**Compact cylindrical folding quadcopter with cameras**

**Who needs it and why**
- Police, fire and rescue crews, whose authorities buy by tender and keep aircraft for years.
- They need a look over a roof or a wood within minutes, from an aircraft carried on the belt.

**Carrying**
- Folded, it slides into a round pouch 100 mm across and 340 mm deep.
- Loose pieces go in a side pocket 200 mm long.
- Take-off mass with the camera head: at most 1.3 kg.

**Flying**
- 33 minutes (0.55 h) of hover in still air.
- The camera head can be exchanged for other heads of up to 0.4 kg. Thrust is then still 1.5 times the weight.
- Starts from the hand, or from hard ground sloping up to 20°.
- Dry weather.

**Seeing**
- Daylight camera (4K) and thermal camera (640 x 512), side by side.
- They look from 15° above the horizon to straight down, and stay level while the aircraft banks 20°.
- Data and video on 2.4 GHz.

**Handling and safety**
- Ready in two minutes, without tools, in thin gloves.
- Motors can't start while a rotor is out of its flying position.
- The battery gives no power until it is locked on.
- Battery under 100 Wh, so that crews can take it on airliners.

**Ownership**
- Any battery fits any aircraft of the fleet.
- The authority's own workshop can replace a damaged rotor with its motor, using hand tools.

**Making**
- 120 a year, in small lots.
- The maker is a small builder of unmanned aircraft. Only small moulds can be justified, and a few fitters do all assembly at the bench.

## Design

**What the brief turns into**

The aircraft comes to about 1.15 kg, or 11.3 N, so each rotor lifts 2.8 N in hover. I size every arm for 6 N, its full thrust. The hard landing is 3 g on one foot, 34 N. Hover time and pouch pull against each other: long hover wants large propellers, and the pouch is only 100 mm wide.

**Arms that lie along the body**

Arms that swing level must stay inside the 100 mm circle. That leaves about 75 mm from hinge to shaft, puts the rotors 159 mm apart and limits propellers to 150 mm. Their disc area is half that of 210 mm propellers, and the induced power 1.4 times as high.

So the arms fold down, into four recesses of the body. Hinge to shaft is 118 mm, neighbouring rotors stand 220 mm apart, and 210 mm propellers pass with 10 mm between tips. The motors hang below the arms. Folded, they face the core, and the arms' backs complete the cylinder. The recesses leave a core 27.6 mm square, walls included, for wiring and radio.

A rigid propeller parked along the arm would reach 105 mm below the folded motor, through the battery and into the camera head. Each blade therefore folds on its own pivot.

**Rotors**

Hover takes an estimated 0.035 N m at 7,500 rpm. At 10,700 rpm, torque and thrust double: 0.071 N m and 5.8 N a rotor. The bought 2206 outrunner is rated at 0.05 N m, with 0.08 at peak, and drives directly.

The blades are moulded in PA6-GF30. Eight an aircraft, all needing the same aerofoil, earn two small moulds, one for each hand. At full speed a 2.6 g blade pulls with 157 N. Beside the pivot hole 11 mm² remain, so 14 MPa on average. Two 0.8 mm plates of 7075 carry the pivots.

**A hinge without play**

Full thrust gives 6 N x 118 mm = 0.71 N m at the hinge. The arm's 7075 knuckle has a tail that lands on a ledge of the hub about 7.6 mm behind the pin, so some 93 N pass there, metal on metal. The hub is milled from 7075 plate, with its cross holes drilled and reamed in a jig, because four hinges must agree.

A stainless bolt snaps over the tail. Its 6° wedge takes up play, and two springs press it with about 3 N. The arm's own weight, about 0.05 N m at the hinge, puts some 6 N on the tail, which pushes the bolt back with only 0.6 N. A wire loop below the hub, behind each hinge, draws the bolt.

The arm is sintered PA12, closed underneath by a bonded 0.5 mm strip of 5052. Where the knuckle's tongue ends, 6 N x 99 mm over a depth of 9 mm puts 66 N into the strip's 3.8 mm², or 17 MPa.

**Battery and coupling**

Four 21700 cells in series give 14.4 V x 6 Ah = 86 Wh. Standing, they would take 70 mm of body length; lying in two layers they take 44 mm. Standing cells would use up most of the length that the pouch has to spare.

A milled lock ring turns 30° by two thumb tabs. Its keyholes catch four studs, and ramps draw them down against a soft O-ring. Sintered shells scatter too much for that fit, so shims chosen by gauge set every stud and ring screw. This is what lets batteries interchange.

**Legs**

The camera head's underside is open in front for the view down, so its standing edge there lies only 20 mm ahead of the axis. Standing on the head alone, with the centre of mass about 160 mm up, the aircraft would tip forward at about 7°. Four carbon rods of 4 mm push into the battery shell and put the feet 232 by 194 mm apart. It now tips at about 29°. In the hard landing a rod sees 34 N x cos 47° x 161 mm over 6.3 mm³, about 590 MPa, against the 1,000 MPa or more that pultruded carbon usually bears in bending. The rod is bonded into 8 mm of a 7075 ferrule, and 12 mm of that ferrule sit in the nylon socket. There the same 3.7 N m gives 6 x 3.7 N m / (5.5 mm x 12² mm²), about 28 MPa. In the bond, on 8 mm of the 4 mm rod, it gives 87 MPa, about all that epoxy stands. The ferrule must therefore grip more of the rod, and bond and socket need a drop test.

**Camera head**

The head joins by a bayonet with three unequal lugs, so it fits one way only. Two sprung latches lock it, and spring pins carry power and signals.

Two direct-drive gimbal motors give 0.02 N m each. The 69 g camera block, about 4 mm off its tilt axis, needs 0.003 N m. Roll, with the yoke, stays under 0.005 N m. The yoke is 2 mm sheet bent to a U; the camera housing is milled, with a pocket for each camera.

**Making 120 a year**

Shells, covers, arms and motor mounts are sintered from nylon powder. That needs no moulds and allows the recesses, bosses and cable ways in one piece. Holes that must be accurate are drilled afterwards in jigs. Pieces that slide, lock or carry heat are metal: milled, turned or cut by laser. Motors, cells, cameras, speed controller, radio and sensors are bought.

**Wiring and heat**

A twisted pair runs up the core to the speed controller above the hub, whose heat passes through gap pads into the hub. Three leads to each motor cross the hinge in a service loop and run inside the arm; a clamp holds them at their plug. The 3 W radio sits on a finned sink in a recess floor, and its antennas stand in the side pillars. The compass is in the rear cover, 66 mm below the speed controller.

Two Hall switches at each hinge block the motors unless the arm is up and its bolt home. A switch on the arm alone would pass an arm that stays up unlatched, and its spinning rotor could later drop toward the hand that launches it. The bolt's switch sits 1 mm ahead of the bolt's magnet, so it drops out before the bolt has gone back 2 mm. Of the 2.5 mm by which the nose covers the tail, 0.5 mm is then left.

Another Hall switch keeps the battery off until its ring is shut. Alone, it would leave a loose battery live at its socket once the ring is shut by hand. So one signal pole of the aircraft's plug, bridged to minus, must also reach the battery's socket. It is 2 mm shorter than the others and enters by 2.3 mm. An aircraft that only rests on a shut ring stands 3.3 mm too high, and the pole ends 1 mm outside.

**Assembly and service**

Arms are built complete, with leads laid before strip and knuckle close the channel. Bolts, lid and arms go on the hub, the hub on the upper shell, then the boards, collar, covers and cap. To change an arm, the workshop takes off cap, covers and collar, lifts the flight controller and lead clamp, unplugs the leads and draws one pin.

**Check against the brief**

- Pouch 100 x 340 mm: met, 88.4 mm over the head latches and 304 mm long without legs.
- Loose pieces 200 mm: met, a leg is 177 mm.
- Mass 1.3 kg: met, 1.15 kg.
- Hover 33 minutes: 86.4 Wh x 0.9 / 140 W = 33 minutes, with no margin. To be tested; above 141 W it is missed, and propeller, motor or mass must improve.
- Thrust with a 0.4 kg head: 23 N against 13.2 N, 1.7 times. To be tested; hover drops to about 26 minutes.
- Slope of 20°: met by calculation, about 29°. The head clears the ground by only 10.7 mm, so rough ground calls for a hand start.
- Hand start: to be tested. The battery's top lies over 110 mm below the propellers, but a hand is wider than the battery's 44 mm, so a grip that reaches down, not up, and leaves the head latches free must be marked first.
- Dry weather: met. Motors and hinge openings aren't sealed, so rain is excluded.
- Cameras and view: met in hover, both types fitted, 20° up to 90° down, and 25° of roll each way. In fast flight the nose-down pitch comes off the upward view: beyond 5° the 15° is missed, and nose-up pitch costs the view straight down. This stays open: the tilt range must grow, or the buyer be asked whether hover is enough.
- 2.4 GHz: met; range to be tested.
- Two minutes, no tools, gloves: no tools needed; time and gloves to be tested. The release loops sit in slots 11.2 mm wide, which is tight: a gloved fingertip is wider, so the slots must widen or the loops hang lower.
- Motor interlock: met. Each arm and each bolt has its own switch, and an arm that is folded or unlatched blocks the start.
- Battery interlock: met at the socket, which gives power only with the ring shut and the aircraft fully seated. Not shown for the head's spring contacts: their 2 A outlet must be wired behind the same switch.
- Under 100 Wh: met, 86 Wh. For airliners the pack must also pass the UN 38.3 tests, still to be done.
- Interchangeable batteries: by gauge and shims, to be tested on the first lot.
- Rotor replaced by the workshop: met, with hand tools, by changing the whole arm as above.
- 120 a year with small moulds: met; only blades and feet are moulded.

Besides the legs' bonds and sockets, three weak spots remain. The edge of the blade's pivot hole may see 57 MPa in a full-throttle burst, an estimate that needs a spin test. Beyond about 5 g on an arm, the lock relies on friction in its wedge. The bolt's PTFE coating lowers that, so it must be measured, and stiffer springs fitted if it can't hold 6°. The battery lid is bonded, so a worn battery is replaced whole.

design.py (build123d, millimetres) builds the pieces and their assembly, and ends with product, the parts list, where each made piece names the folder of its shop programs. Its other words: bodies: what moves as one, the first standing still; joins: how the copies of a body hold; joints: a tree, each at 0 in the pose drawn; stops: copies that meet at the end of a range; followers: pushed along until they touch; springs: their two ends; cables: drawn only; order: each copy with the way it comes from, and how far; show: about six seconds of the product at work; yearly: how many are made in a year; spec: the ratings, loads, sizes and flows of such a product; drives: what moves each axis; tools: tool points with their payload; balances: it walks, flies, swims or balances. Part 1 of 4:

FILE: design.py
"""Folding quadcopter, camera version: airframe, battery module with legs, and camera head."""

import functools
import math

from build123d import *


# ---- Heights above the floor, and radii of the body
BODY_R = 43.5
HEAD_Z = 10.7
PLATE_Z = 92.8  # bayonet plate, top of the head shell
RING_Z = 94.3  # bayonet ring
PACK_Z = 101.4  # battery shell
PACK_TOP = 145.2
LOCK_Z, LOCK_T = 145.6, 2  # lock ring
SHELL_Z = 147.8  # upper shell
SEAM_Z = 277  # hinge collar and hub
BAND_Z = 273  # seam round the pillars, under the collar
SHOULDER_Z = 292.2
COLLAR_TOP = 312.5
TOP_Z = 315
COLLAR_R, NECK_R, COVER_R = 43.2, 40.7, 43.1
WAIST_R, WAIST_Z = 36.8, 163
RIM_R, RIM_BLEND_R = 40.8, 12  # raised rims round the motor ends of the recesses, blended into the waist
WALL, BEAD_D = 1.4, 2.6
GROOVE = COLLAR_R - NECK_R  # depth of the covers' bed
BED_WALL = 1  # between that bed and an arm's recess
INSERT_D = {2: 3, 2.5: 3.5}  # holes for heat-set inserts
SOCKET_D = 4.1  # drilled seat of a 4 mm plunger
GLUE_GAP = 0.1  # on the diameter of a bonded seat
QUARTERS = (0, 90, 180, 270)
DIAGONALS = (45, 135, 225, 315)

# ---- Arm recess: x along the arm, y across it
ARM_ANGLES = (225, 315, 45, 135)
CORNERS = ("front left", "front right", "rear right", "rear left")
RECESS_FLOOR, RECESS_HALF = 13.8, 17.3
RECESS_END_R, RECESS_END_Z = 15.3, 164.2
RECESS_ROOF = 271
SLOT_HALF = 5.6
WINDOW = [(18.2, 166.5), (21, 164.6), (23.5, 164.6), (30.3, 171), (30.3, 202.2), (23.5, 207.9), (20.5, 207.9), (18.2, 205)]

# ---- Covers and sensors
EYE_Z, EYE_SEAT, BEZEL_SEAT = 216, 36.6, 38.6
BEZEL_D, BEZEL_T, BEZEL_THREAD, BEZEL_PITCH = 13.6, 2, 10, 0.5
RANGE_Z = 299.7
RANGE_EYES = ((-4.5, 8.2), (4.9, 9))  # x, diameter
RANGE_SEAT, RANGE_SCREW_X = 35.5, 12.5
HOOK_Z, HOOK_LIFT = 240, 2.2
CAP_SCREW_R, LUG_Z, CAP_BOSS_Z = 35.5, 310.5, 304
ANTENNA_X, ANTENNA_D = 34, 4
PORT_Z, PORT_W, PORT_L, PORT_T, PORT_SCREW_Z = 166.6, 8.4, 15, 1, 170.4  # oval cover in the front right recess
COMPASS_Z, COMPASS_SEAT, COMPASS_HALF = 227, 37, 3  # inside the rear cover, far from the motors' current

# ---- The radio's heat sink, flush in the floor of the rear left recess
SINK_Z, SINK_L, SINK_BASE, SINK_H = 220, 80, 1.2, 5.2
FINS, FIN_T, FIN_PITCH = 6, 1, 4
SINK_HALF, SINK_SEAT = ((FINS - 1) * FIN_PITCH + FIN_T) / 2, RECESS_FLOOR - SINK_H
SINK_SCREW_X, RADIO_SCREW_X, SINK_SPOT_D = 36, 18, 6
RADIO_SIZE = (48, 19, 7)

# ---- Hinge hub and arm lock, in the arm's directions
HINGE_X, HINGE_Z = 37.5, 283
PIN_D, PIN_PLAY = 3, 0.03
HUB_TOP = 287.8
HUB_REACH, HUB_CORE, HUB_WAIST, HUB_BORE = 40.4, 13.5, 7.3, 16
FORK_IN, FORK_OUT, FORK_X = 5.5, 10, 25.5
LEDGE_X, LEDGE_END, LEDGE_Z = 27.8, 30.6, 278.8
GUIDE_X, GUIDE_Z, SPRING_Y = 9.4, 283, 2
BOLT_BACK, BOLT_NOSE, BOLT_HALF, BOLT_H = 12.7, 30.7, 5.35, 4.7  # long and PTFE-coated, so that a push on the loop does not cock it
BOLT_Z, BOLT_RAMP, BOLT_SEAT, BOLT_TRAVEL = 283.1, 2.5, 8, 3
WEDGE_X, WEDGE_ANGLE, BOLT_SPARE = LEDGE_X, 6, 0.7  # a self-locking wedge under the nose takes up the tail's play, with travel to spare
LOOP_X, LOOP_HALF, LOOP_WIRE, LOOP_HOLE = 24.8, 2, 1.2, 1.25
LOOP_HOOK_R, LOOP_HOOK_L, LOOP_BED, LOOP_SINK_D = 1.5, 1.3, 1.4, 2.4  # the legs' ends are bent over into a bed in the bolt's top, under the hub's lid
LOOP_TOP = BOLT_H - LOOP_BED + LOOP_WIRE / 2  # of the hooks' middle, above the bolt's underside
LOOP_DROP, LOOP_LEAN, LOOP_BEND_R, LOOP_SLANT = 12.5, 28, 2, 2.2
HUB_SCREW_HOLE, SWITCH_D, COLLAR_SCREW_DEPTH, SPRING_SEAT_D = 2.7, 3, 5.4, 3.2
HUB_SCREW_XY, STACK_XY = 10, 15.25  # 20 x 20 and 30.5 x 30.5 board patterns
COLLAR_SCREW_Y, COLLAR_SCREW_Z, COLLAR_SEAT = 7.8, 279.8, 41.9
COLLAR_HOLE = 2  # ISO 273 coarse for M1.6: it takes up the sintered collar's scatter against the drilled hub
MAGNET_X, MAGNET_Z, MAGNET_D = 30.8, 281, 2
BOLT_SWITCH_X, BOLT_MAGNET_X = 19.9, 18.9  # the switch sits ahead of the magnet, so that it drops out while the bolt's nose still covers the tail
HUB_LID_T, HUB_LID_HALF, HUB_LID_REACH, HUB_LID_EAR = 1.5, 21.3, 29.2, 10.5
LID_SCREW_X, LID_SCREW_Y, LID_SCREW_DEPTH = 26.5, 7.75, 5.4  # beside each bolt's nose
PIN_HEAD_D, PIN_HEAD_T, PIN_GRIP, PIN_GROOVE_D, PIN_GROOVE_W, PIN_TIP = 4, 0.8, 20.1, 1.9, 0.6, 0.8
FORK_LEAD_IN, PIN_SINK_D = 0.6, 3.4
HUB_PEG_X, HUB_PEG_R = 19.9, 1.5  # pegs of the deck that locate the hub by its waists
CUTTER_R = 1.6  # inside corners of milled pieces

# ---- Board stack
BOARD_T = 1.6
ESC_Z = HUB_TOP + 5
CLAMP_Z, CLAMP_IN, CLAMP_H, CLAMP_EAR_T, CLAMP_GAP = ESC_Z + BOARD_T, 17.8, 4.2, 1, 1.4  # the lead clamp squeezes the motor leads to this gap
GROMMET_Z = CLAMP_Z + CLAMP_EAR_T + 5
FLIGHT_Z = GROMMET_Z + BOARD_T
RECEIVER_X, RECEIVER_Y, RECEIVER_SIZE = 3, -4, (22, 22, 6.5)  # the satellite receiver hangs beside the flight controller's choke, so that the board floats free on its grommets
BOARD_HALF, BOARD_EDGE, BOARD_CORNER = 25, 13.9, 2  # both boards are octagons
ESC_HALF, ESC_CORNER = 20.5, 4
SOCKET_Y, HALL_SOCKET_Y = 6.2, 8  # sockets along the boards' edges
POWER_STAGE_X, POWER_STAGE_Y, POWER_STAGE_T = (12.9, 19.9), (6.3, 12.1), 1  # the transistors, under the speed controller
GAP_PAD_T = 3  # as bought: the stack squeezes it by a sixth
MOTOR_PLUG_X, MOTOR_PLUG_HALF, MOTOR_PLUG_H, MOTOR_PLUG_GRIP = (5.5, 13.5), 4, 3.6, 5
SUPPLY_PLUG_HALF, SUPPLY_PLUG_Z = (2.4, 4.9), (-14, -1)  # from the speed controller's underside
PLUG_GRIP = 0.02  # each socket is so much tighter on each side than its plug

# ---- Arm and motor mount
ARM_TOP, BEAM_Z, BEAM_HALF, ROOT_HALF = 288.8, 278.8, 4.5, 5.3
FLANK_X, FLANK_Z, FLANK_DEPTH = (58.5, 126), (280.2, 283.6), 0.6  # the long pocket in each flank, above the lower flange
ROOT_X, ROOT_Z, ROOT_SCREW_X = 43, 277.2, 46
TAIL_R, KNUCKLE_BACK, KNUCKLE_TOP, CORE_R = 9.3, 33, 288.6, 3.5
TONGUE_END, TONGUE_HALF, TONGUE_TOP, TONGUE_RISE = 57, 3.2, 283.2, 0.172  # the knuckle's tongue tapers toward its end
MOTOR_LEAD_D, MOTOR_LEAD_PITCH, LOOP_CREST_Z = 1.8, 1.85, 302.9  # 20 AWG silicone wire, and the crest of its service loop
LEAD_WAY_HALF, LEAD_WAY_H, TENON_WAY_H, ROOT_SCREW_DEPTH = 2.8, 2.2, 2, 4.8
BUSH_OD, BUSH_SEAT = 4.5, 4.6
CANOPY = ((43, 5.2, 1.9), (55, 6, 2.4), (78, 8.8, 4.3), (103, 12.6, 7.3), (121, 14.5, 9.3), (131, 14.4, 9.3))  # x, half width, depth
CANOPY_END, TENON_END = 130, 141
RIBS_X = (68, 100)
MOUNT_SCREWS_X, MOUNT_SCREW_Z, MOUNT_HALF = (133, 138), 282.6, 6.8
MOUNT_SEAT, MOUNT_FLOOR_X = 6.2, (137, 142)  # the screws' sunk seats; the floor under the tenon's end
PILOT_D = 1.6  # of the mount's thread-forming screws
STRIP_X, STRIP_HALF, STRIP_T = (57.2, 140.5), 3.8, 0.5
STRIP_BREAK = 0.2  # chamfer round the strip's outer face, where fingers fold the arm
STRIP_SEAT_Z = BEAM_Z - STRIP_T - GLUE_GAP / 2  # both ends of the strip are tucked in
ROTOR_X, MOTOR_Z = 155.6, 282.3
BRIM_R, CROWN_R = 14.6, 30
MOTOR_PCD, MOTOR_SCREW_Z = 16, 285.7  # the screws' seats keep their tips clear of the windings
MOTOR_SINK_D, MOTOR_SINK_WALL = 6.1, 1.2  # the motor screws' counterbores, and the wall round them under the brim
PLUNGER_Z, PLUNGER_D, PLUNGER_L, PLUNGER_BALL_R, PLUNGER_STROKE = 285.3, 4, 9, 1.25, 0.8  # threaded ball plunger M4
PLUNGER_PILOT_D, PLUNGER_OUT, CATCH_D = 3.4, 1.15, 2  # it is screwed out until it clears the shell by 0.25 with the arm folded
ARM_FOLD = 90
FOLDED_MOTOR_Z = HINGE_Z - (ROTOR_X - HINGE_X)

# ---- Propeller: blade sizes from its pivot, x outward, y toward the leading edge
CAN_R, BELL_DROP = 13.1, 15.2
PIVOT_R, PIVOT_D = 7.5, 3
PROP_PLATE_T, PROP_PLATE_HALF = 0.8, 3.6
SPACER_D, SPACER_H, SPACER_BORE = 4.2, 3.1, 2.6
EYE_R, EYE_T, WASHER_T = 3.8, 2.5, 0.2
EYE_BACK = 4.8  # the eye is longer toward the shaft, where it bears on its screw
NECK_HALF, NECK_BLEND_R = 2.6, 10  # the neck's flanks run out of the eye without a corner, and clear the spacer when folded
NECK_END, NECK_RISE = 11, 25  # up to here the neck is as thick as the eye, then it blends into the aerofoil at this angle
WAVE_H, WAVE_PRESS, WAVE_T = SPACER_H - EYE_T - WASHER_T, 0.2, 0.1  # a spring washer drags on each blade
BLADE_ROWS = (  # x, y of the trailing and the leading edge, rise, pitch slope, camber, thickness, thickness of the trailing edge
    (-5, -5, 6.4, 0, 0, 0, 4.4, 4), (2, -4.8, 6, 0, 0, 0, 4.2, 3.8), (7, -4.2, 4.6, 0, 0.03, 0, 3.2, 2.6),  # eye and neck are trimmed from these
    (12, -5.2, 5.1, 0, 0.16, -0.003, 2.3, 1), (17, -7.7, 8.5, 0, 0.28, -0.005, 1.8, 0.5),
    (22, -10, 10.7, 0.1, 0.35, -0.007, 1.8, 0.5), (27, -10.8, 10.7, 0.2, 0.35, -0.007, 1.7, 0.5), (32, -10.6, 10.3, 0.3, 0.33, -0.007, 1.7, 0.5), (42, -10.1, 9.4, 0.5, 0.3, -0.006, 1.5, 0.5),
    (52, -9.6, 8.6, 0.7, 0.26, -0.005, 1.4, 0.5), (62, -9, 7.7, 1, 0.23, -0.004, 1.3, 0.5), (72, -8.5, 6.9, 1.3, 0.2, -0.003, 1.3, 0.5), (82, -8, 6.1, 1.6, 0.17, -0.002, 1.2, 0.5),
    (87, -7.7, 5, 1.9, 0.16, -0.002, 1.1, 0.5), (92, -8.3, -1, 2.7, 0.15, -0.001, 1, 0.5), (94.5, -8.9, -4.2, 3.3, 0.14, 0, 1, 0.5), (97, -9.6, -7.4, 3.9, 0.14, 0, 0.9, 0.5))
AIRFOIL = ((0, 0), (0.02, 0.39), (0.1, 0.78), (0.3, 1), (0.55, 0.9), (0.8, 0.62), (1, 0))  # share of the chord from the nose, share of the thickness; the trailing edge is as thin as the mould fills
HANDS = (-1, 1, -1, 1)  # 1 turns anticlockwise from above; two of each hand, so that the torques cancel
PROP_ANGLES = (-61, 226, -61, 226)
STOW_HUB, STOW_BLADES = 54, (131, -53.5)  # hub to the arm, and each blade to the hub, when stowed: the blades of neighbouring arms share a window

# ---- Lock ring and battery module
STUD_R, LOCK_TURN, LOCK_BORE_R = 35, 30, 30.5
STUD_SLOT, KEYHOLE_D, DETENT_D, TAB_HOLE_D, TAB_SINK_D = 3.7, 5.9, 2.3, 1.8, 3.4
RING_SEAT_T, RING_SEAT_ANGLES = 1, (40, 80)  # rebates in which the ring screws' heads run
RAMP_FROM, RAMP_DEPTH, RAMP_W = 7, 0.8, 6  # under each keyhole: it draws the stud down against the seal
SHIM_D, SHIM_T = 4, 0.3  # under each stud and ring screw, chosen by gauge from 0.1 to 0.6, so that any pack fits any airframe
STUD_SEAT_Z = LOCK_Z + 2.5 + SHIM_T  # a spot face, with which the stud's insert lies flush
STUD_POCKET_D, STUD_POCKET_Z = 6.6, 143.8  # room of the studs' heads in the lid
SEAL_BORE, SEAL_CORD, SEAL_SQUEEZED = 51, 2.5, 2.05  # this O-ring preloads the coupling with about 60 N
SEAL_SEAT_R, SEAL_GROOVE_W, SEAL_LIP = 26.3, 3, 0.4  # it is stretched by 3% onto the groove's inner wall, under a lip
GUIDE_PEGS, PEG_H, PEG_PLAY = ((-23.2, 4.2), (23.2, 5.2)), 7.5, 0.5  # y, diameter: unequal, and in 3 mm before the connector's blades
RING_SWITCH_R, RING_SWITCH_ANGLE, RING_SWITCH_SKIN = 38.9, 305, 0.8  # the shut ring's magnet stands right over it
DETENT_R, DETENT_ANGLE = 40.2, 100
DETENT_COLLAR, DETENT_SEAT, DETENT_Z, DETENT_BOSS_D = 1, 4.6, 144.4, 6.4
TAB_ANGLES, TAB_HALF = (18, 198), 11  # degrees
TAB_Z, TAB_R, TAB_FLANGE_R, TAB_FLANGE_Z = 131, 41.5, 38.9, 142.8
TAB_SCREW_R, TAB_SCREW_HALF, TAB_SCREW_SINK = 40.6, 6.5, 1.35
RIB_PITCH, RIB_DEPTH = 2.6, 0.45  # grip flutes of tabs and latches
TRACK_ANGLE, TRACK_TOP = 29.4, 142.1
SILL_R, SILL_Z, LID_GAP = 36.7, 141, 0.2  # the lid is bonded to a sill behind each track, and all round to the wall
PACK_R, LID_Z, LID_ROOF, LID_TOP, PLUG_SCREW_Y = 41.5, 142.6, 146, 147.4, 9.6
PLUG_Z, SOCKET_Z = 151.7, 144.1  # seats of the battery connector's flanges
SIGNAL_POLES, SEATED_POLE_SHORT = [(x, y) for x in (-1.2, 1.2) for y in (-1.5, 0, 1.5)], 2  # the first pole is shorter: it meets the socket only when the aircraft is fully seated
SOCKET_FLOAT = 0.3  # the battery's socket follows the plug so far
CELL_D, CELL_L, CELL_Z, CELL_BAY = 21.2, 70.2, 110.4, 21.8  # 21700 cells, in bays for the largest of IEC 60086
CELL_BUTTON_D, PAPER_T, BUS_W, BUS_T = 9, 0.3, 10, 0.4
CELL_WAY = (CELL_BAY + 0.25, 35.7)  # half sizes of the cells' way down into the shell
TERMINAL_TAIL, TAP_TAIL, TAIL_BEND_R = (6, 7.8, 4.5), (3, 6.8, 3.5), 0.5  # solder tails: width, reach from the strip's middle, height
CONTACTS_Y, CONTACTS_Z, CONTACTS_HALF, CONTACTS_LEDGE = (-2.4, 11.6), (97, 102), 2, 1.5
CELL_MID_Z, HOLDER_Y, HOLDER_W, HOLDER_T = CELL_Z + CELL_BAY / 2, 25, 15, 5
BMS_X, BMS_HALF, BMS_Z = 25.5, 15, 103
PAD_SIZE, PAD_Y = (28, 6, 4.5), 17.5
LEG_ANGLES, LEG_SLOPE, LEG_Z = (220, 320, 40, 140), 47, 118.6
LEG_D, LEG_L, LEG_SOCKET, LEG_SOCKET_D, FOOT_D, FOOT_L = 4, 169, 15, 5.6, 6.2, 14
FERRULE_D, FERRULE_L, FERRULE_TIP_D = 5.5, 12, 2  # bonded onto each leg, inside its socket
LEG_POINT = 118  # the socket ends in its drill's point, on which the ferrule's nose bears
LEG_RING_BORE, LEG_RING_CORD, LEG_RING_DEPTH, LEG_GROOVE_D, LEG_GROOVE_W = 3.8, 1, 12.8, 4, 1.3  # an O-ring on the ferrule grips the socket
LEG_BOSS_R, LEG_FLOOR, LEG_WEB_R, LEG_WEB_T = 4.8, 7, 31.8, 2.4  # the socket's floor bears more than buckles the leg
LEG_REACH = (LEG_Z - FOOT_D / 2) / math.sin(math.radians(LEG_SLOPE))  # from the shell to the middle of the foot's ball
LEG_END = LEG_L - LEG_REACH  # the rod's depth in the shell

# ---- Head bayonet
LIP_R, LIP_Z, LOBE_HALF, LOBE_SCREW_R, LOBE_SEAT_Z = 35.5, 95.6, 3.2, 38.7, 98.4
SPIGOT_R, SPIGOT_BORE_R, SPIGOT_TOP, LUG_R, LUG_UNDER = 35.3, 32, 97.3, 39.1, 95.7
BAYONET_TURN = 25
LUGS = ((103, 135), (250, 279), (-13, 13))  # unequal, so that the head fits one way
SKIRT_R, SKIRT_BORE_R, SKIRT_Z = 41.8, 36.5, 91
HEAD_SCREW_R, HEAD_SCREW_ANGLES = 39.2, (55, 145, 235, 325)
LEAD_HOLE_D, LEAD_HOLE_Y = 6, -17.5
DISC_D, DISC_SEAT = 22, 0.3  # the contact disc and its centring recess
BAYONET_LEAD_IN = 0.6  # chamfers of lip, spigot and teeth: the head pushes the latches aside
LATCH_ANGLES, LATCH_HALF, LATCH_TRAVEL, LATCH_R = (18, 198), 11, 1.7, BODY_R + 0.7
LATCH_BACK, LATCH_STEM, LATCH_TOOTH, LATCH_RELIEF, LATCH_RELIEF_Z = 40, 2.5, 32.8, 41, 97.5
LATCH_HEAD, LATCH_HEAD_HALF = (28.4, 31), 6
LATCH_SPRING_X, LATCH_SPRING_Y, LATCH_SPRING_Z = 32.4, 6.3, 99.9
RELIEF_ANGLES, RELIEF_Z, RELIEF_H, RELIEF_DEPTH = (-46, -12), 96.4, 3.5, 1
RELIEF_CUTTER_R, NOTCHES = 5, ((-25, 2.4), (48, 1.2))  # angle, depth
LATCH_WINDOW, LATCH_Z, LATCH_TOP = LATCH_HALF + 0.15, LIP_Z + 0.1, PACK_Z - 0.25
TOOTH_NOTCH, TOOTH_NOTCH_Z = LATCH_STEM + 0.2, LIP_Z - 0.2
M2_HOLE, M2_CAP_SINK, M2_COUNTERSINK = 2.2, 4.1, 4.5

# ---- Camera head and gimbal
HEAD_WALL, HEAD_KNEE_Z, HEAD_FOOT_R = 1.6, 72, 38.9
MOUTH_HALF, MOUTH_TOP, MOUTH_BACK, BULKHEAD_Y = 30.3, 66.8, 9, 22
STEP_Y, STEP_Z = 15.6, 16.4  # the step on the floor, behind its sloping front
GIMBAL_Z, TILT_Y = 41.6, -6
CAMERA_X, CAMERA_Y, CAMERA_H, CAMERA_CORNER = (-27.4, 16.6), (-24.8, 5), 23.8, 3
THERMAL_X, THERMAL_D = -16.2, 17.2
DAY_X, DAY_D = 5.5, 10
HOOD_SEAT_D, HOOD_D, HOOD_MOUTH_D, HOOD_L, HOOD_LAND = 19.5, 19.4, 18.6, 8.2, 0.6
CAMERA_POCKETS = ((-25.2, -7.2, 26), (-2.2, 14.1, 20))  # x from, x to, depth
POCKET_H, POCKET_R, ACCESS_D, LEAD_NOTCH_W = 20.8, 5.1, 14, 5
BACK_T, BACK_SCREWS, BACK_SCREW_DEPTH, SHEET_HOLE = 1, ((-4.7, -8.5), (-4.7, 8.5)), 5.4, 2.3
CAMERA_SCREWS = ((THERMAL_X, -6), (THERMAL_X, 6), (DAY_X, -4.5), (DAY_X, 4.5))
PIVOT_CAP_D, PIVOT_CAP_T, PIVOT_CAP_L, PIVOT_CAP_FIT = 16, 0.8, 2.2, ACCESS_D + 0.05
GIMBAL_MOTOR_D, GIMBAL_MOTOR_L, ROTOR_PCD, STATOR_PCD, SOCKET_ANGLE = 22, 12.4, 9, 12, -40
YOKE_IN, YOKE_T, YOKE_HALF, YOKE_BACK, YOKE_BEND_R, YOKE_WAY_D = 29, 2, 9, 16.5, 2, 4
ROLL_RANGE, TILT_RANGE, OVERRUN = 25, (-20, 90), 2  # the stops lie so many degrees beyond each range
STOP_PIN_R, STOP_PIN_D, STOP_PIN_L, EAR_R, HANGER_HALF = 10.4, 2, 5, 12, 6.8
BASE_Z, BASE_T, DAMPER_H = 70.2, 2.5, 8.5
GIMBAL_BOARD_Z = BASE_Z + BASE_T + DAMPER_H

LEAD_IN = 0.3  # chamfer of turned ends
MODULE_THREAD = 4.2  # depth of the M2 holes in radio and video encoder
MAGNET_L, SWITCH_L = 1, 5

UP = (Align.CENTER, Align.CENTER, Align.MIN)
CUT, KEEP = Mode.SUBTRACT, Mode.INTERSECT


# ---- Small tools. rod, block, bore and blind_hole work on the open BuildPart; the others give a shape, points or the like.
def polar(r, angle):
    return r * math.cos(math.radians(angle)), r * math.sin(math.radians(angle))


def ring_of(r, angles):
    return [polar(r, a) for a in angles]


def square(half):
    return [(x, y) for x in (-half, half) for y in (-half, half)]


def rod(d, z0, z1, at=((0, 0),), mode=Mode.ADD):
    with Locations(*[(x, y, z0) for x, y in at]):
        Cylinder(d / 2, z1 - z0, align=UP, mode=mode)


def block(xs, ys, zs, mode=Mode.ADD, turns=(0,)):
    with Locations(*[Rot(0, 0, a) * Pos(min(xs), min(ys), min(zs)) for a in turns]):
        Box(*(abs(b - a) for a, b in (xs, ys, zs)), align=Align.MIN, mode=mode)


def bore(d, start, way, length, mode=CUT, turns=(0,)):
    with Locations(*[Rot(0, 0, a) * facing(start, way) for a in turns]):
        Cylinder(d / 2, length, align=UP, mode=mode)


def facing(point, way):
    return Plane(point, z_dir=way).location


def both(half):
    return -half, half


def around(shape, angles):
    return [Rot(0, 0, a) * shape for a in angles]


def outline(points, plane=Plane.XY):
    """A polygon; a third number in a point rounds that corner."""
    with BuildSketch(plane) as sketch:
        with BuildLine():
            Polyline(*[p[:2] for p in points], close=True)
        make_face()
        for x, y, *r in points:
            if r and r[0]:
                fillet(sketch.vertices().sort_by_distance((x, y, 0))[0], r[0])
    return sketch.sketch


def mirrored(points):
    """The whole of an outline that is given right of its middle."""
    return [*points, *[(-p[0], *p[1:]) for p in reversed(points) if p[0]]]


def sector(r0, r1, a0, a1):
    with BuildSketch() as sketch:
        with BuildLine():
            CenterArc((0, 0), r1, a0, a1 - a0)
            CenterArc((0, 0), r0, a0, a1 - a0)
            Line(polar(r0, a0), polar(r1, a0))
            Line(polar(r0, a1), polar(r1, a1))
        make_face()
    return sketch.sketch


def prism(sketch, start, end, way=(0, 0, 1)):
    with BuildPart() as solid:
        extrude(Pos(Vector(way) * start) * sketch, amount=end - start, dir=way)
    return solid.part


def spun(points):
    """A body of revolution about z from its (r, z) outline."""
    with BuildPart() as solid:
        revolve(outline(points, Plane.XZ), Axis.Z)
    return solid.part


def rounded_square(half, corner):
    return outline([(x * half, y * half, corner) for x, y in ((-1, -1), (1, -1), (1, 1), (-1, 1))])


def flutes(count, r=BODY_R):
    """Middles of the round grip flutes on a tab or latch."""
    step = math.degrees(RIB_PITCH / BODY_R)
    return ring_of(r + CUTTER_R - RIB_DEPTH, [(k - (count - 1) / 2) * step for k in range(count)])


def blind_hole(d, start, way, depth, turns=(0,)):
    """A drilled hole that ends in the drill's point."""
    hole = spun([(0, 0), (d / 2, 0), (d / 2, depth), (0, depth + 0.18 * d)])
    add(around(facing(start, way) * hole, turns), mode=CUT)


def peg(r, z0, z1, taper):
    """A locating peg with a tapered tip."""
    return spun([(0, z0), (r, z0), (r, z1 - taper), (r - taper / 2, z1), (0, z1)])


# ======== Airframe shells
def cone_r(z):
    return WAIST_R + (COLLAR_R - WAIST_R) * (z - WAIST_Z) / (SEAM_Z - WAIST_Z)


def cone(less):
    """The airframe's taper, so much inside the skin."""
    return spun([(0, WAIST_Z), (WAIST_R - less, WAIST_Z), (COLLAR_R - less, SEAM_Z), (COLLAR_R - less, TOP_Z + 1), (0, TOP_Z + 1)])


def recess(grow=0):
    """The room of one folded arm, with the slot for its root."""
    half, end = RECESS_HALF + grow, RECESS_END_R + grow
    mouth = [(0, RECESS_END_Z - end), (end, RECESS_END_Z - end, end - 0.5), (end, 179, 20), (half, 190, 20), (half, 261.5 + grow / 2, 9), (7.6 + grow / 2, RECESS_ROOF + grow, 2), (0, RECESS_ROOF + grow)]
    plan = [(RECESS_FLOOR - grow, 12.3 + grow / 2), (19.8 - grow / 2, 16.2 + grow), (22, half + 1), (50, half + 1)]
    with BuildPart() as room:
        add(prism(outline([p for p in mirrored(mouth) if p[0]], Plane.YZ), 0, 49, (1, 0, 0)))
        add(prism(outline([*plan, *[(x, -y) for x, y in reversed(plan)]]), 140, SEAM_Z), mode=KEEP)
        block((20 - grow, 50), both(SLOT_HALF + grow), (RECESS_ROOF - 1, SEAM_Z + 1))
    return room.part


def windows(grow=0):
    with BuildSketch(Plane.XZ) as shape:
        add(outline([(*p, 2.5) for p in WINDOW]))
        if grow:
            offset(amount=grow)
    return around(prism(shape.sketch, -10, 10, (0, 1, 0)), (0, 180))


def cover_bed(grow=0):
    """The groove in which the front cover's tongue lies."""
    half = 11.2 + grow
    edge = [(half - 0.6, 201.4 - grow, half - 0.8), (15.3 + grow, SHOULDER_Z + 2)]
    with BuildPart() as bed:
        add(prism(outline(mirrored(edge), Plane.XZ), -50, -20, (0, 1, 0)))
        add(cone(GROOVE + grow), mode=CUT)
        block((0, 50), both(RECESS_HALF + BED_WALL - grow), (190, 264), CUT, turns=(225, 315))
    return bed.part


def port_outline(grow=0):
    with BuildSketch(Plane.YZ) as oval:
        with Locations((0, PORT_Z)):
            SlotOverall(PORT_L + 2 * grow, PORT_W + 2 * grow, rotation=90)
    return oval.sketch


def make_upper_shell():
    port, sink = ARM_ANGLES[1:2], ARM_ANGLES[3:]
    sink_screws = [(SINK_SEAT, 0, SINK_Z + x) for x in both(SINK_SCREW_X)]
    along_sink = lambda half: (SINK_Z - half, SINK_Z + half)
    flare = [(BODY_R, SHELL_Z), (BODY_R, 152.2, 3), (WAIST_R - 0.2, 158.5, 6), (COLLAR_R, SEAM_Z)]
    with BuildPart() as rim:
        add(spun([(0, 150), (RIM_R, 150), (RIM_R, 186, 12), (37.6, 197), (0, 197)]))
        flank = [(43, 16.2), (31.2, 19.3, RIM_BLEND_R), (25.5, 25.5), (20, 20)]
        add(prism(outline([*flank, *[(x, -y, *r) for x, y, *r in reversed(flank)]]), 149, 198), mode=KEEP)
    with BuildPart() as room:
        add(spun([(0, SHELL_Z + 1.6), (BODY_R - 2, SHELL_Z + 1.6), (BODY_R - 2, 151.5), (WAIST_R - 0.2 - WALL, 157.8), (COLLAR_R - WALL - 0.1, SEAM_Z - 1.8), (0, SEAM_Z - 1.8)]))
        add(around(recess(WALL), DIAGONALS), mode=CUT)
        add(windows(WALL), mode=CUT)
        add(around(cover_bed(WALL), (0, 180)), mode=CUT)
        for turns, skin, low in (((0, 180), WALL, 190), ((90, 270), WALL + GROOVE, 201)):  # beads in the pillars' sharp inner corners
            for s in (-1, 1):
                start, end = (Vector(math.sqrt((cone_r(z) - skin) ** 2 - (RECESS_HALF + WALL) ** 2), s * (RECESS_HALF + WALL), z).rotate(Axis.Z, -45 * s) for z in (low, 260))
                bore(BEAD_D, start, end - start, (end - start).length, turns=turns)
        rod(7, SHELL_Z, 154.3, ring_of(STUD_R, QUARTERS), CUT)  # bosses of the studs
        for y, d in GUIDE_PEGS:
            rod(d + 3.2, SHELL_Z, 158, [(0, y)], CUT)
        block(both(5.2), both(13.6), (SHELL_Z, 157), CUT)  # seat of the plug
        rod(7.4, 268, SEAM_Z, ring_of(HUB_SCREW_XY * math.sqrt(2), QUARTERS), CUT)  # bosses of the hub
        rod(7, 269, SEAM_Z, ring_of(ANTENNA_X, (0, 180)), CUT)
        block((SINK_SEAT - 1.8, RECESS_FLOOR), both(SINK_HALF + 2.2), along_sink(SINK_L / 2 + 1.8), CUT, turns=sink)  # well of the heat sink
        add(around(prism(port_outline(1.2), RECESS_FLOOR - PORT_T - WALL, RECESS_FLOOR, (1, 0, 0)), port), mode=CUT)
        for start in sink_screws:
            bore(6.4, start, (-1, 0, 0), 5, turns=sink)
        bore(6.4, (RECESS_FLOOR - PORT_T, 0, PORT_SCREW_Z), (-1, 0, 0), 5, turns=port)
    with BuildPart() as shell:
        add(spun([(0, SHELL_Z), *flare, (0, SEAM_Z)]))
        add(around(rim.part, DIAGONALS))
        add(around(recess(), DIAGONALS), mode=CUT)
        add(windows(), mode=CUT)
        add(around(cover_bed(), (0, 180)), mode=CUT)
        add(spun([(cone_r(BAND_Z) - 0.3, BAND_Z), (BODY_R + 1, BAND_Z - 1), (BODY_R + 1, BAND_Z + 1)]), mode=CUT)
        add(room.part, mode=CUT)
        # ways for cables through the deck, and seats of the antennas
        rod(20, 266, SEAM_Z, mode=CUT)
        rod(8, 274, SEAM_Z, ring_of(32, (90, 270)), CUT)
        rod(ANTENNA_D + 2 * GLUE_GAP, 268, SEAM_Z, ring_of(ANTENNA_X, (0, 180)), CUT)
        rod(INSERT_D[2.5], SEAM_Z - 6.5, SEAM_Z, ring_of(HUB_SCREW_XY * math.sqrt(2), QUARTERS), CUT)
        add(around(Pos(HUB_PEG_X, HUB_WAIST + HUB_PEG_R + 0.1) * peg(HUB_PEG_R, SEAM_Z, SEAM_Z + 2, 1), DIAGONALS))
        add(around(Pos(HUB_PEG_X, -HUB_WAIST - HUB_PEG_R - 0.1) * peg(HUB_PEG_R, SEAM_Z, SEAM_Z + 2, 1), DIAGONALS))
        # the heat sink's pocket, and the window through which the radio goes in with its leads
        block((SINK_SEAT, RECESS_FLOOR + 1), both(SINK_HALF + 0.15), along_sink(SINK_L / 2 + 0.15), CUT, turns=sink)
        block((SINK_SEAT - 2, RECESS_FLOOR), both(RADIO_SIZE[1] / 2 + 0.25), along_sink(SINK_SCREW_X - 4), CUT, turns=sink)
        for start in sink_screws:
            bore(INSERT_D[2], start, (-1, 0, 0), 6, turns=sink)
        # the oval cover's rebate, with the core's drain behind it
        add(around(prism(port_outline(0.2), RECESS_FLOOR - PORT_T, RECESS_FLOOR + 1, (1, 0, 0)), port), mode=CUT)
        bore(INSERT_D[2], (RECESS_FLOOR, 0, PORT_SCREW_Z), (-1, 0, 0), 7, turns=port)
        bore(4.5, (RECESS_FLOOR, 0, PORT_Z - 3.3), (-1, 0, 0), 4, turns=port)
        # behind the covers: room for camera and button, and the hooks' slots
        block(both(6.8), (-42, -33), (EYE_Z - 6.8, EYE_Z + 6.8 + HOOK_LIFT), CUT, turns=(0, 180))
        block(both(3.2), (-42, -35), (HOOK_Z - 0.1, HOOK_Z + 2.8 + HOOK_LIFT), CUT, turns=(0, 180))
        block(both(COMPASS_HALF + 1), (33, 42), (EYE_Z, COMPASS_Z + COMPASS_HALF + HOOK_LIFT + 0.8), CUT)
        # underside: studs, guide pegs and plug
        rod(INSERT_D[2], SHELL_Z, STUD_SEAT_Z + 5, ring_of(STUD_R, QUARTERS), CUT)
        rod(5, SHELL_Z, STUD_SEAT_Z, ring_of(STUD_R, QUARTERS), CUT)
        for y, d in GUIDE_PEGS:
            r, top = (d + PEG_PLAY) / 2, SHELL_Z + PEG_H + 0.3
            add(Pos(0, y) * spun([(0, SHELL_Z), (r + 0.4, SHELL_Z), (r, SHELL_Z + 0.4), (r, top), (0, top)]), mode=CUT)
        block(both(3.7 + SOCKET_FLOAT), both(12.2), (SHELL_Z, PLUG_Z), CUT)
        block(both(3.7), both(6.7), (SHELL_Z, 158), CUT)
        rod(INSERT_D[2], 151, 156.2, ring_of(PLUG_SCREW_Y, (90, 270)), CUT)
        # holes that the arm tips' balls drop into
        rod(CATCH_D, SHELL_Z, 151, ring_of(HINGE_X + PLUNGER_Z - HINGE_Z, DIAGONALS), CUT)
    return shell.part


def make_port_cover():
    with BuildPart() as part:
        add(prism(port_outline(), RECESS_FLOOR - PORT_T, RECESS_FLOOR, (1, 0, 0)))
        bore(SHEET_HOLE, (RECESS_FLOOR, 0, PORT_SCREW_Z), (-1, 0, 0), PORT_T)
    return part.part


FIN_GAPS = [(k + 1 - FINS / 2) * FIN_PITCH for k in range(FINS - 1)]
SINK_HOLES = [(x, 0) for reach in (RADIO_SCREW_X, SINK_SCREW_X) for x in both(reach)]


def make_heat_sink():
    """Carries the radio on its back, with heat paste; its fins lie in the rotors' wash. Origin: the middle of that back."""
    with BuildPart() as sink:
        block(both(SINK_L / 2), both(SINK_HALF), (0, SINK_H))
        with Locations(*[(0, y, SINK_BASE) for y in FIN_GAPS]):
            Box(SINK_L, FIN_PITCH - FIN_T, SINK_H, align=UP, mode=CUT)
        rod(SINK_SPOT_D, SINK_BASE, SINK_H, SINK_HOLES, CUT)
        rod(M2_HOLE, 0, SINK_BASE, SINK_HOLES, CUT)
    return sink.part


def make_hinge_collar():
    with BuildPart() as cheek:  # the raised sides, between the front and rear grooves
        add(spun([(NECK_R - 1, SEAM_Z), (COLLAR_R, SEAM_Z), (COLLAR_R, SHOULDER_Z - 0.6, 1.5), (NECK_R - 1, SHOULDER_Z + 0.6)]))
        add(prism(outline([(14.45, SEAM_Z - 1), (50, SEAM_Z - 1), (50, SHOULDER_Z + 3), (15.2, SHOULDER_Z - 1, 4)], Plane.XZ), -50, 50, (0, 1, 0)), mode=KEEP)
    with BuildPart() as collar:
        add(spun([(NECK_R - 1.6, SEAM_Z), (NECK_R, SEAM_Z), (NECK_R, COLLAR_TOP), (NECK_R - 1.6, COLLAR_TOP)]))
        add(around(cheek.part, (0, 180)))
        # inside: bosses for the cap, and pad for the rangefinder
        rod(7, CAP_BOSS_Z, LUG_Z, ring_of(CAP_SCREW_R, DIAGONALS))
        block((CAP_SCREW_R, 39.6), both(3.4), (CAP_BOSS_Z, LUG_Z), turns=DIAGONALS)
        with BuildSketch(Plane.XY.offset(RANGE_Z - 6)):
            Circle(NECK_R - 1)
            with Locations((0, -RANGE_SEAT - 5)):
                Rectangle(32, 10, mode=KEEP)
        extrude(amount=12)
        block((30, HUB_REACH), both(FORK_OUT + 2.2), (SEAM_Z, HUB_TOP + 0.3), CUT, turns=DIAGONALS)
        block((30, 50), both(SLOT_HALF), (SEAM_Z, ARM_TOP + 0.3), CUT, turns=DIAGONALS)
        ease = outline([(NECK_R - 0.7, ARM_TOP), (NECK_R - 2.2, ARM_TOP + 2.5), (NECK_R - 2.2, ARM_TOP)], Plane.XZ)
        add(around(prism(ease, *both(LEAD_WAY_HALF + 0.5), (0, 1, 0)), DIAGONALS), mode=CUT)  # eases the edge that the motor leads pass
        for y in both(COLLAR_SCREW_Y):
            bore(COLLAR_HOLE, (39, y, COLLAR_SCREW_Z), (1, 0, 0), 5, turns=DIAGONALS)
            bore(3.5, (COLLAR_SEAT, y, COLLAR_SCREW_Z), (1, 0, 0), 3, turns=DIAGONALS)
        rod(INSERT_D[2], LUG_Z - 5.5, LUG_Z, ring_of(CAP_SCREW_R, DIAGONALS), CUT)
        add(prism(Compound([sector(38, 42, a - 7.5, a + 7.5) for a in DIAGONALS]), LUG_Z, COLLAR_TOP), mode=CUT)  # notches for the covers' lugs
        for x, d in RANGE_EYES:
            bore(d - 0.6, (x, -30, RANGE_Z), (0, -1, 0), 15)
        for x in both(RANGE_SCREW_X):
            bore(1.8, (x, -30, RANGE_Z), (0, -1, 0), 15)
            bore(3.5, (x, -RANGE_SEAT - 1.2, RANGE_Z), (0, -1, 0), 6)
    return collar.part

@functools.cache
def cover():
    """Half of the cap's band with its long tongue."""
    tip_z, inner = 200, NECK_R + 0.15
    edge = [(8.7, 203.6, 8.9), (14, 295.3, 9), (31, 299.6, 30), (45, 305.8), (45, TOP_Z + 1)]
    with BuildPart() as part:
        add(spun([(cone_r(tip_z) - GROOVE + 0.15, tip_z), (cone_r(tip_z) + 0.6, tip_z), (COVER_R, SEAM_Z + 4, 100), (COVER_R, TOP_Z, 0.8), (inner, TOP_Z), (inner, SEAM_Z)]))
        add(prism(outline(mirrored(edge), Plane.XZ), -50, 50, (0, 1, 0)), mode=KEEP)
        outer = part.edges().filter_by(lambda e: all(math.hypot(p.X, p.Y) > min(cone_r(p.Z), COVER_R) - 0.5 for p in (e @ 0, e @ 0.5, e @ 1)))
        chamfer([e for e in outer if e.geom_type in (GeomType.ELLIPSE, GeomType.BSPLINE)], 1.4)
        split(bisect_by=Plane.XZ.offset(0.1))
        # lugs under the cap, hook, and seat of the round element
        with BuildSketch(Plane.XY.offset(LUG_Z)):
            for a in (225, 315):
                add(sector(32.3, inner + 0.5, a - 4.6, a + 4.6))
            with Locations(*ring_of(CAP_SCREW_R, (225, 315))):
                Circle(1.15, mode=CUT)
        extrude(amount=COLLAR_TOP - LUG_Z)
        block(both(3), (-39.6, -35.2), (HOOK_Z, HOOK_Z + 2.5))
        block(both(3), (-36.7, -35.2), (HOOK_Z - 2, HOOK_Z))
        bore(12.8, (0, -EYE_SEAT, EYE_Z), (0, -1, 0), 2, Mode.ADD)
        bore(BEZEL_THREAD + 0.3, (0, -30, EYE_Z), (0, -1, 0), 15)
        bore(BEZEL_D + 0.4, (0, -BEZEL_SEAT, EYE_Z), (0, -1, 0), 5)
        bore(BEZEL_D - 1.4, (0, -BEZEL_SEAT - 0.3, EYE_Z - 3.2), (0, -1, 0), 5)  # crescent under the bezel
    return part.part


def make_front_cover():
    with BuildPart() as part:
        add(cover())
        for x, d in RANGE_EYES:
            bore(d, (x, -38, RANGE_Z), (0, -1, 0), 8)
    return part.part


def make_rear_cover():
    with BuildPart() as part:
        add(cover())
        block(both(COMPASS_HALF + 0.4), (-COMPASS_SEAT - 2, -COMPASS_SEAT), (COMPASS_Z - COMPASS_HALF - 0.4, COMPASS_Z + COMPASS_HALF + 0.4))  # seat of the compass
    return part.part


def make_top_cap():
    with BuildPart() as cap:
        add(spun([(0, COLLAR_TOP + 0.9), (31, COLLAR_TOP + 0.9), (32, COLLAR_TOP), (NECK_R, COLLAR_TOP), (NECK_R, TOP_Z, 0.4), (0, TOP_Z)]))
        with Locations(*[(*p, TOP_Z) for p in ring_of(CAP_SCREW_R, DIAGONALS)]):
            CounterSinkHole(1.15, M2_COUNTERSINK / 2, counter_sink_angle=90)
    return cap.part


def make_bezel_ring():
    """Clamps the front camera, or the power button, to its cover; M10 x 0.5 inside."""
    with BuildPart() as ring:
        add(spun([(BEZEL_THREAD / 2, 0), (BEZEL_D / 2, 0), (BEZEL_D / 2, BEZEL_T - LEAD_IN), (BEZEL_D / 2 - LEAD_IN, BEZEL_T), (BEZEL_THREAD / 2, BEZEL_T)]))
    return ring.part


# ======== Hinge hub and arm lock
LID_SCREWS = [tuple(Vector(LID_SCREW_X, y).rotate(Axis.Z, a))[:2] for a in QUARTERS for y in both(LID_SCREW_Y)]


def hub_outline():
    quarter = [(HUB_REACH, -FORK_OUT, 1), (HUB_REACH, FORK_OUT, 1), (FORK_X, FORK_OUT, 1), (FORK_X - 3, HUB_WAIST, 3.2), (HUB_CORE + 3, HUB_WAIST, 3.2), (HUB_CORE, HUB_CORE, 3), (HUB_WAIST, HUB_CORE + 3, 3.2), (HUB_WAIST, FORK_X - 3, 3.2), (FORK_OUT, FORK_X, 1)]
    return outline([(*tuple(Vector(x, y).rotate(Axis.Z, a))[:2], r) for a in QUARTERS for x, y, r in quarter])


def hub_pockets():
    """One fork's pockets, each an outline and its floor: bolt guide, ledge of the tail, fork, slot of the loop."""
    def pocket(x0, x1, half):
        return outline([(x0, -half, CUTTER_R), (x1, -half, CUTTER_R), (x1, half, CUTTER_R), (x0, half, CUTTER_R)])
    out = HUB_REACH + 5
    wire = LOOP_WIRE / 2
    return [(pocket(GUIDE_X, out, FORK_IN), GUIDE_Z), (pocket(LEDGE_X, out, FORK_IN), LEDGE_Z), (pocket(LEDGE_END, out, FORK_IN), SEAM_Z), (pocket(LOOP_X - BOLT_TRAVEL - wire, LOOP_X + wire + BOLT_SPARE, LOOP_HALF + 2.2), SEAM_Z)]


def make_hinge_hub():
    with BuildPart() as hub:
        add(prism(hub_outline(), SEAM_Z, HUB_TOP))
        for shape, floor in hub_pockets():
            add(around(prism(shape, floor, HUB_TOP), QUARTERS), mode=CUT)
        add(around(prism(outline(mirrored([(FORK_IN, HUB_REACH - FORK_LEAD_IN), (FORK_IN + FORK_LEAD_IN, HUB_REACH)])), SEAM_Z, HUB_TOP), QUARTERS), mode=CUT)  # lead-in of the forks
        rod(HUB_BORE, SEAM_Z, HUB_TOP, mode=CUT)
        rod(HUB_SCREW_HOLE, SEAM_Z, HUB_TOP, square(HUB_SCREW_XY), CUT)
        bore(PIN_D, (HINGE_X, -FORK_OUT, HINGE_Z), (0, 1, 0), 2 * FORK_OUT, turns=QUARTERS)
        add(around(facing((HINGE_X, FORK_OUT, HINGE_Z), (0, -1, 0)) * spun([(0, 0), (PIN_SINK_D / 2, 0), (0, PIN_SINK_D / 2)]), QUARTERS), mode=CUT)
        for x, z in ((MAGNET_X, MAGNET_Z), (BOLT_SWITCH_X, BOLT_Z + BOLT_H / 2)):  # Hall switches of arm and bolt
            bore(SWITCH_D + GLUE_GAP, (x, FORK_IN, z), (0, 1, 0), FORK_OUT - FORK_IN, turns=QUARTERS)
        for y in both(COLLAR_SCREW_Y):
            blind_hole(1.6, (HUB_REACH, y, COLLAR_SCREW_Z), (-1, 0, 0), COLLAR_SCREW_DEPTH, QUARTERS)
        for y in both(LID_SCREW_Y):
            blind_hole(2, (LID_SCREW_X, y, HUB_TOP), (0, 0, -1), LID_SCREW_DEPTH, QUARTERS)
    return hub.part


def make_hub_lid():
    """Holds the bolts down when a landing throws the arms against them, and carries the board stack."""
    quarter = [(HUB_LID_REACH, -HUB_LID_EAR, 2), (HUB_LID_REACH, HUB_LID_EAR, 2), (HUB_LID_HALF, HUB_LID_EAR, 2), (HUB_LID_HALF, HUB_LID_HALF, 6), (HUB_LID_EAR, HUB_LID_HALF, 2)]
    with BuildPart() as lid:
        extrude(outline([(*tuple(Vector(x, y).rotate(Axis.Z, a))[:2], r) for a in QUARTERS for x, y, r in quarter]), amount=HUB_LID_T)
        rod(HUB_BORE + 2, 0, HUB_LID_T, mode=CUT)
        rod(2.8, 0, HUB_LID_T, square(HUB_SCREW_XY), CUT)
        rod(4.2, 0, HUB_LID_T, square(STACK_XY), CUT)
        rod(SHEET_HOLE, 0, HUB_LID_T, LID_SCREWS, CUT)
    return lid.part


def make_lead_clamp():
    """Lies under the stack's standoffs: each bar squeezes one motor's leads onto the speed controller, and its two lugs keep their plug in."""
    with BuildPart() as clamp:
        extrude(rounded_square(ESC_HALF, ESC_CORNER), amount=CLAMP_H)
        ear = 2 * STACK_XY - CLAMP_IN - 1
        for xs, ys in ((CLAMP_IN, ear), (ear, CLAMP_IN)):
            block(both(xs), both(ys), (0, CLAMP_H), CUT)
        block((ear, CLAMP_IN), (ear, CLAMP_IN), (CLAMP_EAR_T, CLAMP_H), CUT, turns=QUARTERS)
        rod(7.4, CLAMP_EAR_T, CLAMP_H, square(STACK_XY), CUT)
        rod(2.8, 0, CLAMP_EAR_T, square(STACK_XY), CUT)
        for s in (-1, 1):
            block((MOTOR_PLUG_X[1] + 0.3, CLAMP_IN), (s * (LEAD_WAY_HALF + 0.1), s * (MOTOR_PLUG_HALF + 0.6)), (0, CLAMP_H), turns=QUARTERS)
        jaw = [(CLAMP_IN, 0), (ESC_HALF, 0), (ESC_HALF, CLAMP_GAP + 0.6), (ESC_HALF - 0.6, CLAMP_GAP), (CLAMP_IN + 0.6, CLAMP_GAP), (CLAMP_IN, CLAMP_GAP + 0.6)]
        add(around(prism(outline(jaw, Plane.XZ), *both(LEAD_WAY_HALF + 0.1), (0, 1, 0)), QUARTERS), mode=CUT)
        block((CLAMP_IN, ESC_HALF), (-SOCKET_Y - 0.8, -SOCKET_Y + 0.8), (0, CLAMP_GAP), CUT, turns=QUARTERS)  # the flight controller's lead
    return clamp.part


def wedge_z(x):
    """Height of the face on which the bolt's nose and the arm's tail meet."""
    return BOLT_Z + (x - WEDGE_X) * math.tan(math.radians(WEDGE_ANGLE))


def bolt_outline():
    length = BOLT_NOSE - BOLT_BACK
    return outline([(0, -BOLT_HALF, 1), (length, -BOLT_HALF), (length, BOLT_HALF), (0, BOLT_HALF, 1)])


def loop_bed():
    """In the bolt's top, for the release loop's hooks."""
    front, half = LOOP_X - BOLT_BACK + CUTTER_R, LOOP_HALF + CUTTER_R
    back = LOOP_X - BOLT_BACK - LOOP_HOOK_R - LOOP_HOOK_L - 0.5
    return outline([(back, -half, CUTTER_R), (front, -half, CUTTER_R), (front, half, CUTTER_R), (back, half, CUTTER_R)])


def make_lock_bolt():
    """Wedges the arm's tail onto the ledge; its ramp lets the tail snap past. Origin: middle of the lower back edge."""
    with BuildPart() as bolt:
        extrude(bolt_outline(), amount=BOLT_H)
        chamfer(bolt.edges().group_by(Axis.X)[-1].sort_by(Axis.Z)[-1], BOLT_RAMP)
        start, end = WEDGE_X - BOLT_BACK, BOLT_NOSE - BOLT_BACK
        add(prism(outline([(start, 0), (end, 0), (end, wedge_z(BOLT_NOSE) - BOLT_Z)], Plane.XZ), *both(BOLT_HALF), (0, 1, 0)), mode=CUT)
        add(prism(loop_bed(), BOLT_H - LOOP_BED, BOLT_H), mode=CUT)
        with Locations(*[(LOOP_X - BOLT_BACK, y, BOLT_H - LOOP_BED) for y in both(LOOP_HALF)]):
            CounterSinkHole(LOOP_HOLE / 2, LOOP_SINK_D / 2, counter_sink_angle=90)
        for y in both(SPRING_Y):
            bore(SPRING_SEAT_D, (0, y, BOLT_H / 2), (1, 0, 0), BOLT_SEAT)
        bore(MAGNET_D + GLUE_GAP, (BOLT_MAGNET_X - BOLT_BACK, BOLT_HALF, BOLT_H / 2), (0, -1, 0), MAGNET_L)
    return bolt.part


LOOP_UPSTAND = LOOP_HOOK_R * (math.pi / 2 - 1) + LOOP_HOOK_L  # of the straight legs, before their ends are bent over


def release_loop(hooked):
    way = Vector(math.sin(math.radians(LOOP_LEAN)), 0, -math.cos(math.radians(LOOP_LEAN)))
    knee = Vector(LOOP_BEND_R + LOOP_BEND_R * way.Z, 0, -LOOP_DROP - LOOP_BEND_R * way.X)
    side, foot = Vector(0, LOOP_HALF, 0), knee + way * LOOP_SLANT
    neck, tip = Vector(0, 0, -LOOP_HOOK_R), Vector(-LOOP_HOOK_R - LOOP_HOOK_L, 0, 0) if hooked else Vector(0, 0, LOOP_UPSTAND)
    with BuildPart() as loop:
        with BuildLine() as path:
            for s in (side, -side):
                if hooked:
                    Line(s + tip, s + (-LOOP_HOOK_R, 0, 0))
                    TangentArc(s + (-LOOP_HOOK_R, 0, 0), s + neck, tangent=(1, 0, 0))
                Line(s + (neck if hooked else tip), s + (0, 0, -LOOP_DROP))
                TangentArc(s + (0, 0, -LOOP_DROP), knee + s, tangent=(0, 0, -1))
                Line(knee + s, foot + s)
            ThreePointArc(foot + side, foot + way * LOOP_HALF, foot - side)
        with BuildSketch(Plane(side + tip, z_dir=tip)):
            Circle(LOOP_WIRE / 2)
        sweep(path=path.wire())
    return loop.part


def make_release_loop():
    """Its legs pass through the bolt and are bent over. Origin: between the legs, level with the hooks."""
    with BuildPart() as loop:
        add(release_loop(True))
    return loop.part


def make_hinge_pin():
    """Origin: under the head; the groove takes an E-clip DIN 6799 1.9."""
    r, groove, end = (PIN_D - PIN_PLAY) / 2, -PIN_GRIP - PIN_GROOVE_W, -PIN_GRIP - PIN_GROOVE_W - PIN_TIP
    with BuildPart() as pin:
        add(spun([(0, PIN_HEAD_T), (PIN_HEAD_D / 2, PIN_HEAD_T), (PIN_HEAD_D / 2, 0), (r, 0), (r, -PIN_GRIP), (PIN_GROOVE_D / 2, -PIN_GRIP), (PIN_GROOVE_D / 2, groove), (r, groove), (r, end + LEAD_IN), (r - LEAD_IN, end), (0, end)]))
    return pin.part


LOCK_SPRING = dict(wire=0.3, outer=3, active_coils=12, free_length=16.5, fitted_length=round(BOLT_BACK + BOLT_SEAT - GUIDE_X, 1))
LATCH_SPRING = dict(wire=0.3, outer=2.4, active_coils=8, free_length=9.6, fitted_length=round(LATCH_BACK - LATCH_SPRING_X, 1))


def coil(wire, outer, fitted_length, **_):
    with BuildPart() as spring:
        rod(outer, 0, fitted_length)
        rod(outer - 2 * wire, 0, fitted_length, mode=CUT)
    return spring.part


def make_lock_spring():
    return coil(**LOCK_SPRING)


def make_latch_spring():
    return coil(**LATCH_SPRING)


# ======== Arm, motor mount and propeller
def canopy(wall=0):
    """The arm's flaring roof, or with a wall the room under it."""
    with BuildPart() as roof:
        for x, half, depth in CANOPY:
            w, top, low = half - 0.9 * wall, ARM_TOP - 0.1 - wall, ARM_TOP - depth - 0.5 * wall
            arch = [(w * y, top + (low - top) * z) for y, z in ((-1, 1), (-0.92, 0.45), (-0.6, 0.12), (0, 0), (0.6, 0.12), (0.92, 0.45), (1, 1))]
            with BuildSketch(Plane.YZ.offset(x + 0.4 * wall)):
                with BuildLine():
                    Spline(*arch)
                    Line(arch[0], arch[-1])
                make_face()
        loft()
    return roof.part


def tongue_z(x):
    """Top of the knuckle's tongue, on which the motor leads lie."""
    return TONGUE_TOP + (TONGUE_END - x) * TONGUE_RISE


def knuckle_outline():
    tip = HINGE_X - TAIL_R - 1
    with BuildSketch(Plane.XZ) as shape:
        add(outline([(tip, LEDGE_Z), (TONGUE_END, LEDGE_Z), (TONGUE_END, TONGUE_TOP), (ROOT_X, tongue_z(ROOT_X), CUTTER_R), (ROOT_X, KNUCKLE_TOP), (KNUCKLE_BACK, KNUCKLE_TOP, 3.3), (KNUCKLE_BACK, wedge_z(KNUCKLE_BACK), CUTTER_R), (tip, wedge_z(tip))]))
        with BuildSketch(mode=KEEP):
            with Locations((HINGE_X, HINGE_Z)):
                Circle(TAIL_R)
                Rectangle(60, 30, align=(Align.MIN, Align.CENTER))
    return shape.sketch


def knuckle_core():
    """What the groove of the motor leads leaves between the knuckle's cheeks."""
    back = HINGE_X - CORE_R
    return outline([(back, LEDGE_Z), (TONGUE_END, LEDGE_Z), (TONGUE_END, TONGUE_TOP), (back, tongue_z(back), CORE_R)], Plane.XZ)


def make_arm_knuckle():
    """The arm's hinge eye and forked tail, which takes the thrust; its tongue is bonded and screwed into the arm."""
    with BuildPart() as knuckle:
        add(prism(knuckle_outline(), *both(BUSH_SEAT), (0, 1, 0)))
        block((HINGE_X - TAIL_R, TONGUE_END), both(LEAD_WAY_HALF), (LEDGE_Z, KNUCKLE_TOP), CUT)
        add(prism(knuckle_core(), *both(LEAD_WAY_HALF), (0, 1, 0)))
        for s in (-1, 1):
            block((ROOT_X, TONGUE_END), (s * TONGUE_HALF, s * BUSH_SEAT), (LEDGE_Z, KNUCKLE_TOP), CUT)
        bore(BUSH_OD, (HINGE_X, -BUSH_SEAT, HINGE_Z), (0, 1, 0), 2 * BUSH_SEAT)
        bore(MAGNET_D + GLUE_GAP, (MAGNET_X, BUSH_SEAT, MAGNET_Z), (0, -1, 0), MAGNET_L)
        blind_hole(2, (ROOT_SCREW_X, 0, LEDGE_Z), (0, 0, 1), ROOT_SCREW_DEPTH)
    return knuckle.part
